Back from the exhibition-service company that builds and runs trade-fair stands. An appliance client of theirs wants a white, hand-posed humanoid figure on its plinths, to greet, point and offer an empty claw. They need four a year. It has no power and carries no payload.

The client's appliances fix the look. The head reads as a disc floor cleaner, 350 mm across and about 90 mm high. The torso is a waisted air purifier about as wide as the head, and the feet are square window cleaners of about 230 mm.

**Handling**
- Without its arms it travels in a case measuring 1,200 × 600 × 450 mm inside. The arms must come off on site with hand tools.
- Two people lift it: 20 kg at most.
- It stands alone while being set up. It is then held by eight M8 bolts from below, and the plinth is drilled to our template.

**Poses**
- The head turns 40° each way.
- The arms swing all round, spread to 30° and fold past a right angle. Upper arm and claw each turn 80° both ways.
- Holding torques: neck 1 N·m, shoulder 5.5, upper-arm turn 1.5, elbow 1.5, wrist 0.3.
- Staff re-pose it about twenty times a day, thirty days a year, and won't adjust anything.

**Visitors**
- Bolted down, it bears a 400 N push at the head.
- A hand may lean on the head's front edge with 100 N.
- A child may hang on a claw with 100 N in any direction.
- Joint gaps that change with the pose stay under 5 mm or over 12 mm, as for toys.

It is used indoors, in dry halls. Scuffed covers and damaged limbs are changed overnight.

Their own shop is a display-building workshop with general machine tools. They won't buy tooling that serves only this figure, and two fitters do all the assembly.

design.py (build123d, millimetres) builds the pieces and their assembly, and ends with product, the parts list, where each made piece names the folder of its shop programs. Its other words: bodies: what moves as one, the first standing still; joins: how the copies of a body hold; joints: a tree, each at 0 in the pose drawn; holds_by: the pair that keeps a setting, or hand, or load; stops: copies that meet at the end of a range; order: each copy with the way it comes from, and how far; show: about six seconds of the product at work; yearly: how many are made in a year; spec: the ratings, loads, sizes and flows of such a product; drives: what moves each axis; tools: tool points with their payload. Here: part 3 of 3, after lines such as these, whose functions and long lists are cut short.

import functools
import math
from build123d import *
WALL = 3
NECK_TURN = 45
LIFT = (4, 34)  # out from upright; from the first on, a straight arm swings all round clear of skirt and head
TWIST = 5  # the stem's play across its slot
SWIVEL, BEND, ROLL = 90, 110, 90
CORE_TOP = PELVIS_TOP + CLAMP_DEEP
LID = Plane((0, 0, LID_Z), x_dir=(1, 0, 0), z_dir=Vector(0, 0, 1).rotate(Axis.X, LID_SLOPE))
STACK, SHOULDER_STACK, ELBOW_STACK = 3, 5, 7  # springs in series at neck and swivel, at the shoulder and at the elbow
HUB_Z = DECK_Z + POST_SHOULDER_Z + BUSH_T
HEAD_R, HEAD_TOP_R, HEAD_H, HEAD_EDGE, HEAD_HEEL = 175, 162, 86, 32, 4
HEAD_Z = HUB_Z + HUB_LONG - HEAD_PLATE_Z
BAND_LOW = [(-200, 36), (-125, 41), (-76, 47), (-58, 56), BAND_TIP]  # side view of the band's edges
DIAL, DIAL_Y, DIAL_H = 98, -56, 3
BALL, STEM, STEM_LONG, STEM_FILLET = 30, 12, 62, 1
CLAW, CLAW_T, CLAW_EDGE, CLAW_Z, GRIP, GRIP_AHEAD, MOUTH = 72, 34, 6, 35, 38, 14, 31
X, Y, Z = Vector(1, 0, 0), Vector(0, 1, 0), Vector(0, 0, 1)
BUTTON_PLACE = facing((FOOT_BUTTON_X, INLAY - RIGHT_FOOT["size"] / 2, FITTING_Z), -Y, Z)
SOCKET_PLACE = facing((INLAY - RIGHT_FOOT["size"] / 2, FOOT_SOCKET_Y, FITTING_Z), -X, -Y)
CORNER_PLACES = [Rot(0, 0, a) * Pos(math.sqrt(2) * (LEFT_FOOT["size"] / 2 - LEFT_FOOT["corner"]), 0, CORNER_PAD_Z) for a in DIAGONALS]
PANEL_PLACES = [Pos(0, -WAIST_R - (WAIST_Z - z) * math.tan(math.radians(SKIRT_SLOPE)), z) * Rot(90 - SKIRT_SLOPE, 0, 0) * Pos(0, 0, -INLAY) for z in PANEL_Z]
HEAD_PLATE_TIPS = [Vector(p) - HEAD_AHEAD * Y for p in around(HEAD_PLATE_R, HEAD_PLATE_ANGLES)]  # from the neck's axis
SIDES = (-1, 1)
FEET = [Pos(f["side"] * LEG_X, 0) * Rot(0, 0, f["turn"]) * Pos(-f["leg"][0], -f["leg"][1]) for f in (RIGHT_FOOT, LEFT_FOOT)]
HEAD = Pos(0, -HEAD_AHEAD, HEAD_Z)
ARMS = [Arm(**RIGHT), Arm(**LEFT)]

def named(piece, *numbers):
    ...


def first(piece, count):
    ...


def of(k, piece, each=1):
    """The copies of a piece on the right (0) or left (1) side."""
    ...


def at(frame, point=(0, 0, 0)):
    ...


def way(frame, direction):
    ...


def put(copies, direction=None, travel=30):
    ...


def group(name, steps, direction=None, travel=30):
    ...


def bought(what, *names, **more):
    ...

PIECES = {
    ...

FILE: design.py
    **bought("flanged plain bush 20 x 23 x 16.5, flange 30, plastic", "Neck bush", material="filled pa6 with solid lubricant", finish="dark grey plastic", grams=3.1),
}


def barrel_of(arm):
    return f"{arm.name.title()} shoulder barrel-1"


def arm_bodies(k, arm):
    plugs, stops, washers, screws = of(k, "Arm plug", 2), of(k, "Stop washer", 2), of(k, "End washer", 2), of(k, "Tube screw", 8)

    def every(*pieces):
        return [copy for piece, each in pieces for copy in of(k, piece, each)]

    return {
        f"{arm.name} shoulder": [barrel_of(arm), stops[0], washers[0], *every(("Socket cup", 2), ("Socket key", 3), ("Spring seat", 1), ("Shoulder disc spring", SHOULDER_STACK), ("Socket cap", 1),
                                                                              ("Shoulder dome", 1), ("Dome screw", 1), ("Swivel stud", 1), ("Swivel disc spring", STACK), ("Swivel bolt", 1))],
        f"{arm.name} upper arm": [plugs[0], *screws[:4], *every(("Upper arm tube", 1), ("Elbow clevis", 1), ("Pressure sleeve", 1), ("Elbow disc spring", ELBOW_STACK), ("Pivot bolt", 1),
                                                                ("Pivot washer", 1), ("Pivot nut", 1), ("Elbow stop pin", 1), ("Elbow cover", 2), ("Elbow cap", 2), ("Elbow cap screw", 4))],
        f"{arm.name} forearm": [plugs[1], *screws[4:], *every(("Elbow tongue", 1), ("Elbow shroud", 1), ("Friction washer", 2), ("Forearm tube", 1))],
        f"{arm.name} claw": [*every(("Wrist spigot", 1), ("Wrist O-ring", 1), ("Wrist bolt", 1), ("Claw", 1), ("Claw hub", 2), ("Claw screw", 2)), stops[1], washers[1]],
    }


def arm_joints(k, arm):
    n, s = arm.name, arm.side
    return [
        # The arm swings all round its stem. Lean runs along the barrel's slot and tilt across it, as the arm hangs; raised, it spreads as far
        {"name": f"{n} shoulder", "type": "ball", "on": "frame", "moves": f"{n} shoulder", "at": at(arm.centre), "axis": list(-X),
         "range": {"turn": [-180, 180], "lean": sorted(s * (end - arm.lift) for end in LIFT), "tilt": [-TWIST, TWIST]},
         "holds_by": [of(k, "Socket cup", 2)[1], *of(k, "Ball stud")]},
        {"name": f"{n} swivel", "type": "hinge", "on": f"{n} shoulder", "moves": f"{n} upper arm", "at": at(arm.collar), "axis": way(arm.shoulder, s * Z),
         "range": [-SWIVEL - arm.swivel, SWIVEL - arm.swivel], "after": {f"{n} elbow": -arm.bend}, "holds_by": [of(k, "Stop washer", 2)[0], of(k, "Arm plug", 2)[0]]},
        {"name": f"{n} elbow", "type": "hinge", "on": f"{n} upper arm", "moves": f"{n} forearm", "at": at(arm.elbow), "axis": way(arm.elbow, -X),
         "range": [-arm.bend, BEND - arm.bend], "holds_by": [of(k, "Friction washer", 2)[1], *of(k, "Pressure sleeve")]},
        {"name": f"{n} wrist", "type": "hinge", "on": f"{n} forearm", "moves": f"{n} claw", "at": at(arm.wrist), "axis": way(arm.wrist, s * Z),
         "range": [-ROLL - arm.roll, ROLL - arm.roll], "holds_by": [*of(k, "Wrist O-ring"), of(k, "Arm plug", 2)[1]]},
    ]


def arm_stops(k, arm):
    swivel, wrist = zip(of(k, "Stop washer", 2), of(k, "Arm plug", 2))
    meets = {"swivel": list(swivel), "elbow": of(k, "Elbow tongue") + of(k, "Elbow stop pin"), "wrist": list(wrist)}
    ball, *hinges = arm_joints(k, arm)
    return [*[{"joint": f"{arm.name} shoulder.{axis}", "at": end, "between": [barrel_of(arm), *of(k, "Ball stud")]} for axis in ("lean", "tilt") for end in ball["range"][axis]],
            *[{"joint": joint["name"], "at": end, "between": meets[joint["name"].split()[1]]} for joint in hinges for end in joint["range"]]]


def leg_steps(k, name):
    foot = FEET[k]
    if name == "Right":
        fittings = [put("Foot button-1", way(foot * BUTTON_PLACE, Z)), put("Foot socket-1", way(foot * SOCKET_PLACE, Z))]
    else:
        fittings = [put("Foot bumper-1", -Y), put("Foot window-1", Z), *[put(pad, way(foot * place, X)) for pad, place in zip(first("Corner pad", 4), CORNER_PLACES)]]
    barrels, spacers, sleeves = of(k, "Leg barrel", 3), of(k, "Sleeve spacer", 4), of(k, "Leg sleeve", 2)
    inserts, threaded = of(k, "Barrel insert", 6), []
    for i, barrel in enumerate(barrels):
        threaded += group(barrel.lower(), [put(barrel), *[put(inserts[2 * i + j], s * X) for j, s in enumerate(SIDES)]], Z, CORE_TOP)
        threaded += [put(copy, Z, CORE_TOP) for copy in spacers[2 * i:2 * i + 1] + sleeves[i:i + 1] + spacers[2 * i + 1:2 * i + 2]]
    return [put(f"{name} sole-1"), put(of(k, "Anchor nut", 4), Z), put(of(k, "Leg socket"), Z), put(of(k, "Leg core"), Z, 40),
            *group(f"{name} foot", [put(f"{name} foot-1"), put(of(k, "Foot insert", 4), -Z), *fittings], Z, CORE_TOP),
            put(of(k, "Sole screw", 4), -Z), put(of(k, "Sole pad"), -Z), *threaded,
            *[put(of(k, piece, 6)[i::2], s * X) for piece in ("Leg cap", "Leg cap screw") for i, s in enumerate(SIDES)]]


def arm_steps(k, arm):
    n, s = arm.name, arm.side
    out, down, cups, screws = way(arm.barrel, Z), way(arm.collar, Z), of(k, "Socket cup", 2), of(k, "Tube screw", 8)
    plugs, stops, washers = of(k, "Arm plug", 2), of(k, "Stop washer", 2), of(k, "End washer", 2)

    def both_sides(copies, frame):
        return [put(copies[i * len(copies) // 2:(i + 1) * len(copies) // 2], way(frame, side * X)) for i, side in enumerate(SIDES)]

    forearm = [put(of(k, "Wrist spigot")), *[put(copy, way(arm.hand, Z), 40) for copy in [*of(k, "Wrist O-ring"), plugs[1], stops[1], washers[1], *of(k, "Wrist bolt")]],
               put(of(k, "Claw"), way(arm.hand, -Z)), *both_sides(of(k, "Claw hub", 2), arm.hand), *both_sides(of(k, "Claw screw", 2), arm.hand),
               put(of(k, "Forearm tube"), way(arm.fore, Z), 40), *both_sides(screws[4:6], arm.fore), put(of(k, "Elbow tongue"), way(arm.fore, Z)), *both_sides(screws[6:], arm.fore),
               put(of(k, "Elbow shroud"), way(arm.fore, X)), *both_sides(of(k, "Friction washer", 2), arm.fore)]
    pivot = [put(of(k, "Pivot bolt")), *[put(spring, way(arm.pivot, -Z), 45) for spring in of(k, "Elbow disc spring", ELBOW_STACK)[::-1]]]
    return [put(barrel_of(arm)), put(of(k, "Socket key", 3), out, 45), put(cups[0], out, 40), {"put": of(k, "Ball stud"), "path": [list(BALL / 2 * Vector(out)), list(s * (STEM_LONG + 20) * X)]},
            *[put(copy, out) for copy in [cups[1], *of(k, "Spring seat"), *of(k, "Shoulder disc spring", SHOULDER_STACK), *of(k, "Socket cap"), *of(k, "Shoulder dome"), *of(k, "Dome screw")]],
            *[put(copy, down, 60) for copy in [*of(k, "Swivel stud"), plugs[0], stops[0], *of(k, "Swivel disc spring", STACK), washers[0], *of(k, "Swivel bolt")]],
            put(of(k, "Upper arm tube"), down, 50), *both_sides(screws[2:4], arm.elbow), put(of(k, "Elbow clevis"), down), *both_sides(screws[:2], arm.elbow),
            *group(f"{n} forearm", forearm, down, 50), put(of(k, "Pressure sleeve"), way(arm.pivot, Z)), *group(f"{n} pivot", pivot, way(arm.pivot, Z), 50),
            put(of(k, "Pivot washer"), way(arm.pivot_nut, Z)), put(of(k, "Pivot nut"), way(arm.pivot_nut, Z)), put(of(k, "Elbow stop pin"), way(arm.pivot, Z)),
            *both_sides(of(k, "Elbow cover", 2), arm.elbow), *both_sides(of(k, "Elbow cap", 2), arm.elbow), *both_sides(of(k, "Elbow cap screw", 4), arm.elbow)]


PLATE_INSERTS = first("Head plate insert", len(HEAD_PLATE_TIPS))
ORDER = [
    *group("right leg", leg_steps(0, "Right")), *group("left leg", leg_steps(1, "Left"), X, 100),
    *group("belly", [put("Belly pan-1"), put(first("Pan insert", 4), Z)], Z, 80),
    *group("pelvis", [put("Pelvis plate-1"), put(first("Hip clamp", 2), Z), put(first("Hip bolt", 8), -Z)], Z, 60),
    put(first("Hip screw", 2), Y), put(first("Clamp screw", 4), Y, 50), put(first("Pan screw", 4), Z),
    *group("skirt front", [put("Skirt front-1"), put(named("Hem insert", 2, 3), -Z), put(first("Waist insert", 4), Z), put(first("Torso panel", 2), way(PANEL_PLACES[0], Z))], Z, 80),
    *group("skirt back", [put("Skirt back-1"), put(named("Hem insert", 1, 4), -Z)], Y, 80),
    put(first("Hem screw", 4), -Z), put("Chest band-1", Z), put(first("Waist screw", 4), Z),
    *group("spine", [put("Spine flange-1"), put("Spine-1", Z, 40), put("Cross clamp-1", Z, 40), put(first("Spine pin", 2), Y, 50), put("Shoulder bar-1", X, 180), put(first("Bar pin", 2), Y, 50),
                     *[put(of(k, "Bar plug"), s * X, 40) for k, s in enumerate(SIDES)], put(first("Plug pin", 2), Y, 40)], Z, 230),
    put(first("Spine bolt", 4), -Z, 50),
    *[step for k, arm in enumerate(ARMS) for step in group(f"{arm.name} arm", arm_steps(k, arm), arm.side * X, 50)], put(first("Stud screw", 2), Y),
    put("Top plate-1", Z), *group("neck post", [put("Neck post-1"), put("Neck stop pin-1", Z)], Z), put(first("Post screw", 4), Z),
    put("Shoulder cap-1", Z, 100), put(first("Shoulder cap screw", 4), Z, 80), put("Torso lid-1", LID.z_dir, 50), put("Neck cover-1", Z, 80), put(first("Neck cover screw", 4), Z, 150),
    *group("hub", [put("Head hub-1"), put("Neck bush-1", -Z), put("Neck bush-2", Z)], Z, 160),
    *[put(copy, Z) for copy in ("Neck shim-1", *first("Neck disc spring", STACK), "Neck washer-1", "Neck bolt-1")],
    *group("head", [put("Head pan-1"), put(PLATE_INSERTS, Z), put("Head bumper-1", -Y), put("Head plate-1", Z, 80), put(first("Head plate screw", len(HEAD_PLATE_TIPS)), Z),
                    put("Head band-1", Z, 50),
                    *group("head cover", [put("Head cover-1"), put(first("Head cover insert", 4), -Z), put(first("Hatch magnet", 3), Z), put("Head eye-1", Z)], Z, 40),
                    put(first("Head cover screw", 4), -Z, 60)], Z, 40),
    put(first("Hub screw", 4), Z, 90),
    *group("hatch", [put("Head hatch-1"), put(named("Hatch magnet", 4, 5, 6), -Z), put(["Head dial-1", "Head button-1"], Z)], Z),
]


def joined(kind, copies, others):
    others = [others] * len(copies) if isinstance(others, str) else others
    return [[a, b, kind] for a, b in zip(copies, others)]


SOLES = ["Right sole-1", "Left sole-1"]
INSERTS = [(of(0, "Foot insert", 4), "Right foot-1"), (of(1, "Foot insert", 4), "Left foot-1"), *[(of(k, "Barrel insert", 2), barrel) for k, barrel in enumerate(first("Leg barrel", 6))],
           (first("Pan insert", 4), "Belly pan-1"), (named("Hem insert", 2, 3) + first("Waist insert", 4), "Skirt front-1"), (named("Hem insert", 1, 4), "Skirt back-1"),
           (PLATE_INSERTS, "Head pan-1"), (first("Head cover insert", 4), "Head cover-1")]
JOINS = [
    # TIG fillets all round, tacked and laid in opposite quarters, in a fixture that holds the sole by its anchors and the core's top; the cross holes are drilled in it afterwards
    *joined("weld", first("Leg socket", 2), SOLES), *joined("weld", first("Leg core", 2), first("Leg socket", 2)),
    *[join for k, plate in enumerate(SOLES) for join in joined("weld", of(k, "Anchor nut", 4), plate)],  # three TIG tacks each
    *[join for inserts, shell in INSERTS for join in joined("press", inserts, shell)],  # knurled, and melted in with an iron
    *joined("glue", first("Sole pad", 2), SOLES),
    *joined("glue", ["Foot bumper-1", "Foot window-1", *first("Corner pad", 4)], "Left foot-1"), *joined("glue", ["Foot button-1", "Foot socket-1"], "Right foot-1"),
    *joined("glue", first("Torso panel", 2), "Skirt front-1"),
    *[join for k in range(2) for join in joined("glue", of(k, "Friction washer", 2), f"Elbow tongue-{k + 1}")],  # epoxy, centred on a pin through the pivot's hole
    *joined("glue", first("Elbow shroud", 2), first("Elbow tongue", 2)), *joined("press", first("Elbow stop pin", 2), first("Elbow clevis", 2)),
    *[join for k, arm in enumerate(ARMS) for join in joined("press", of(k, "Socket key", 3), barrel_of(arm))],
    # Retaining compound fills the play of the pinned seats
    *joined("glue", ["Spine flange-1", "Cross clamp-1"], "Spine-1"), *joined("glue", ["Cross clamp-1", *first("Bar plug", 2)], "Shoulder bar-1"),
    *joined("clamp", first("Hip clamp", 2), first("Leg core", 2)),
    # Spring pins and bushes are sold oversize, and drawn as their holes close them
    *joined("press", first("Spine pin", 2), "Spine-1"), *joined("press", first("Spine pin", 2), ["Spine flange-1", "Cross clamp-1"]),
    *joined("press", first("Bar pin", 2), "Cross clamp-1"), *joined("press", first("Bar pin", 2) + first("Plug pin", 2), "Shoulder bar-1"),
    *joined("press", first("Plug pin", 2), first("Bar plug", 2)), *joined("press", first("Neck bush", 2), "Head hub-1"), ["Neck stop pin-1", "Neck post-1", "press"],
    *joined("glue", ["Head bumper-1", "Head band-1"], "Head pan-1"), *joined("glue", ["Head eye-1", *first("Hatch magnet", 3)], "Head cover-1"),
    *joined("glue", ["Head dial-1", "Head button-1", *named("Hatch magnet", 4, 5, 6)], "Head hatch-1"), *joined("magnet", first("Hatch magnet", 3), named("Hatch magnet", 4, 5, 6)),
]

HEAD_COPIES = ["Head hub-1", "Head plate-1", "Head pan-1", "Head bumper-1", "Head band-1", "Head cover-1", "Head eye-1", "Head hatch-1", "Head dial-1", "Head button-1",
               *first("Neck bush", 2), *first("Hatch magnet", 6), *PLATE_INSERTS, *first("Head plate screw", len(HEAD_PLATE_TIPS)),
               *[copy for piece in ("Hub screw", "Head cover insert", "Head cover screw") for copy in first(piece, 4)]]

product = {
    "name": "Hand-posed humanoid exhibition figure",
    "yearly": 4,
    "pieces": PIECES,
    "bodies": {"frame": ["Pelvis plate-1"], "head": HEAD_COPIES, **arm_bodies(0, ARMS[0]), **arm_bodies(1, ARMS[1])},
    "joins": JOINS,
    # Ankles, knees and hips are barrels for show on one rigid tube, and the dials, buttons, socket and windows of head and feet are dummies
    "joints": [{"name": "neck", "type": "hinge", "on": "frame", "moves": "head", "at": [0, 0, HUB_Z], "axis": [0, 0, 1], "range": [-NECK_TURN, NECK_TURN], "holds_by": ["Neck bush-2", "Neck shim-1"]},
               *arm_joints(0, ARMS[0]), *arm_joints(1, ARMS[1])],
    "stops": [*[{"joint": "neck", "at": s * NECK_TURN, "between": ["Neck stop pin-1", "Head hub-1"]} for s in SIDES], *arm_stops(0, ARMS[0]), *arm_stops(1, ARMS[1])],
    "drives": [],  # every axis is set by hand, and nothing is powered or lit
    "tools": [{"on": f"Claw-{k + 1}", "at": at(arm.hand, (0, 0, -CLAW_Z - GRIP_AHEAD)), "payload_kg": 0} for k, arm in enumerate(ARMS)],
    "order": ORDER,
    "show": [
             {"move": {"right shoulder.lean": -20, "left shoulder.lean": 18, "left wrist": 50}, "seconds": 0.7},
             {"move": {"right shoulder.lean": 0, "left shoulder.lean": 0}, "seconds": 0.5},
             {"move": {"neck": -35, "right shoulder.turn": 100, "right swivel": -60, "right elbow": -20, "right wrist": 80, "left shoulder.turn": -20}, "seconds": 1.3},
             {"move": {"right swivel": -15, "right wrist": -20}, "seconds": 0.5},
             {"move": {"neck": 35, "right shoulder.turn": -25, "right swivel": -50, "right elbow": -80, "right wrist": 0,
                       "left shoulder.turn": 65, "left swivel": 65, "left elbow": 20, "left wrist": 110}, "seconds": 1.4},
             {"move": {"neck": 0, "right shoulder.turn": 25, "right swivel": -65, "right elbow": -35, "left shoulder.turn": 35, "left swivel": 5, "left elbow": 30, "left wrist": 50}, "seconds": 1},
             {"move": {f"{arm.name} {joint}": 0 for arm in ARMS for joint in ("shoulder.turn", "swivel", "elbow", "wrist")}, "seconds": 1}],
    "spec": {"grams": 16200,
             "size": [None, None, HEAD_Z + HEAD_H + DIAL_H], "mates": [[nut, "M8"] for nut in first("Anchor nut", 8)],
             "loads": [{"on": "Head pan-1", "newtons": 100, "way": list(-Z), "at": at(HEAD, (0, WALL + 5 - HEAD_R, BAND_LOW[0][1]))},  # a hand that leans on the head's front
                       {"joint": "neck", "newton_metres": 1},
                       *[{"joint": f"{arm.name} {joint}", "newton_metres": torque} for arm in ARMS for joint, torque in (("shoulder.turn", 5.5), ("swivel", 1.5), ("elbow", 1.5), ("wrist", 0.3))]]},
}
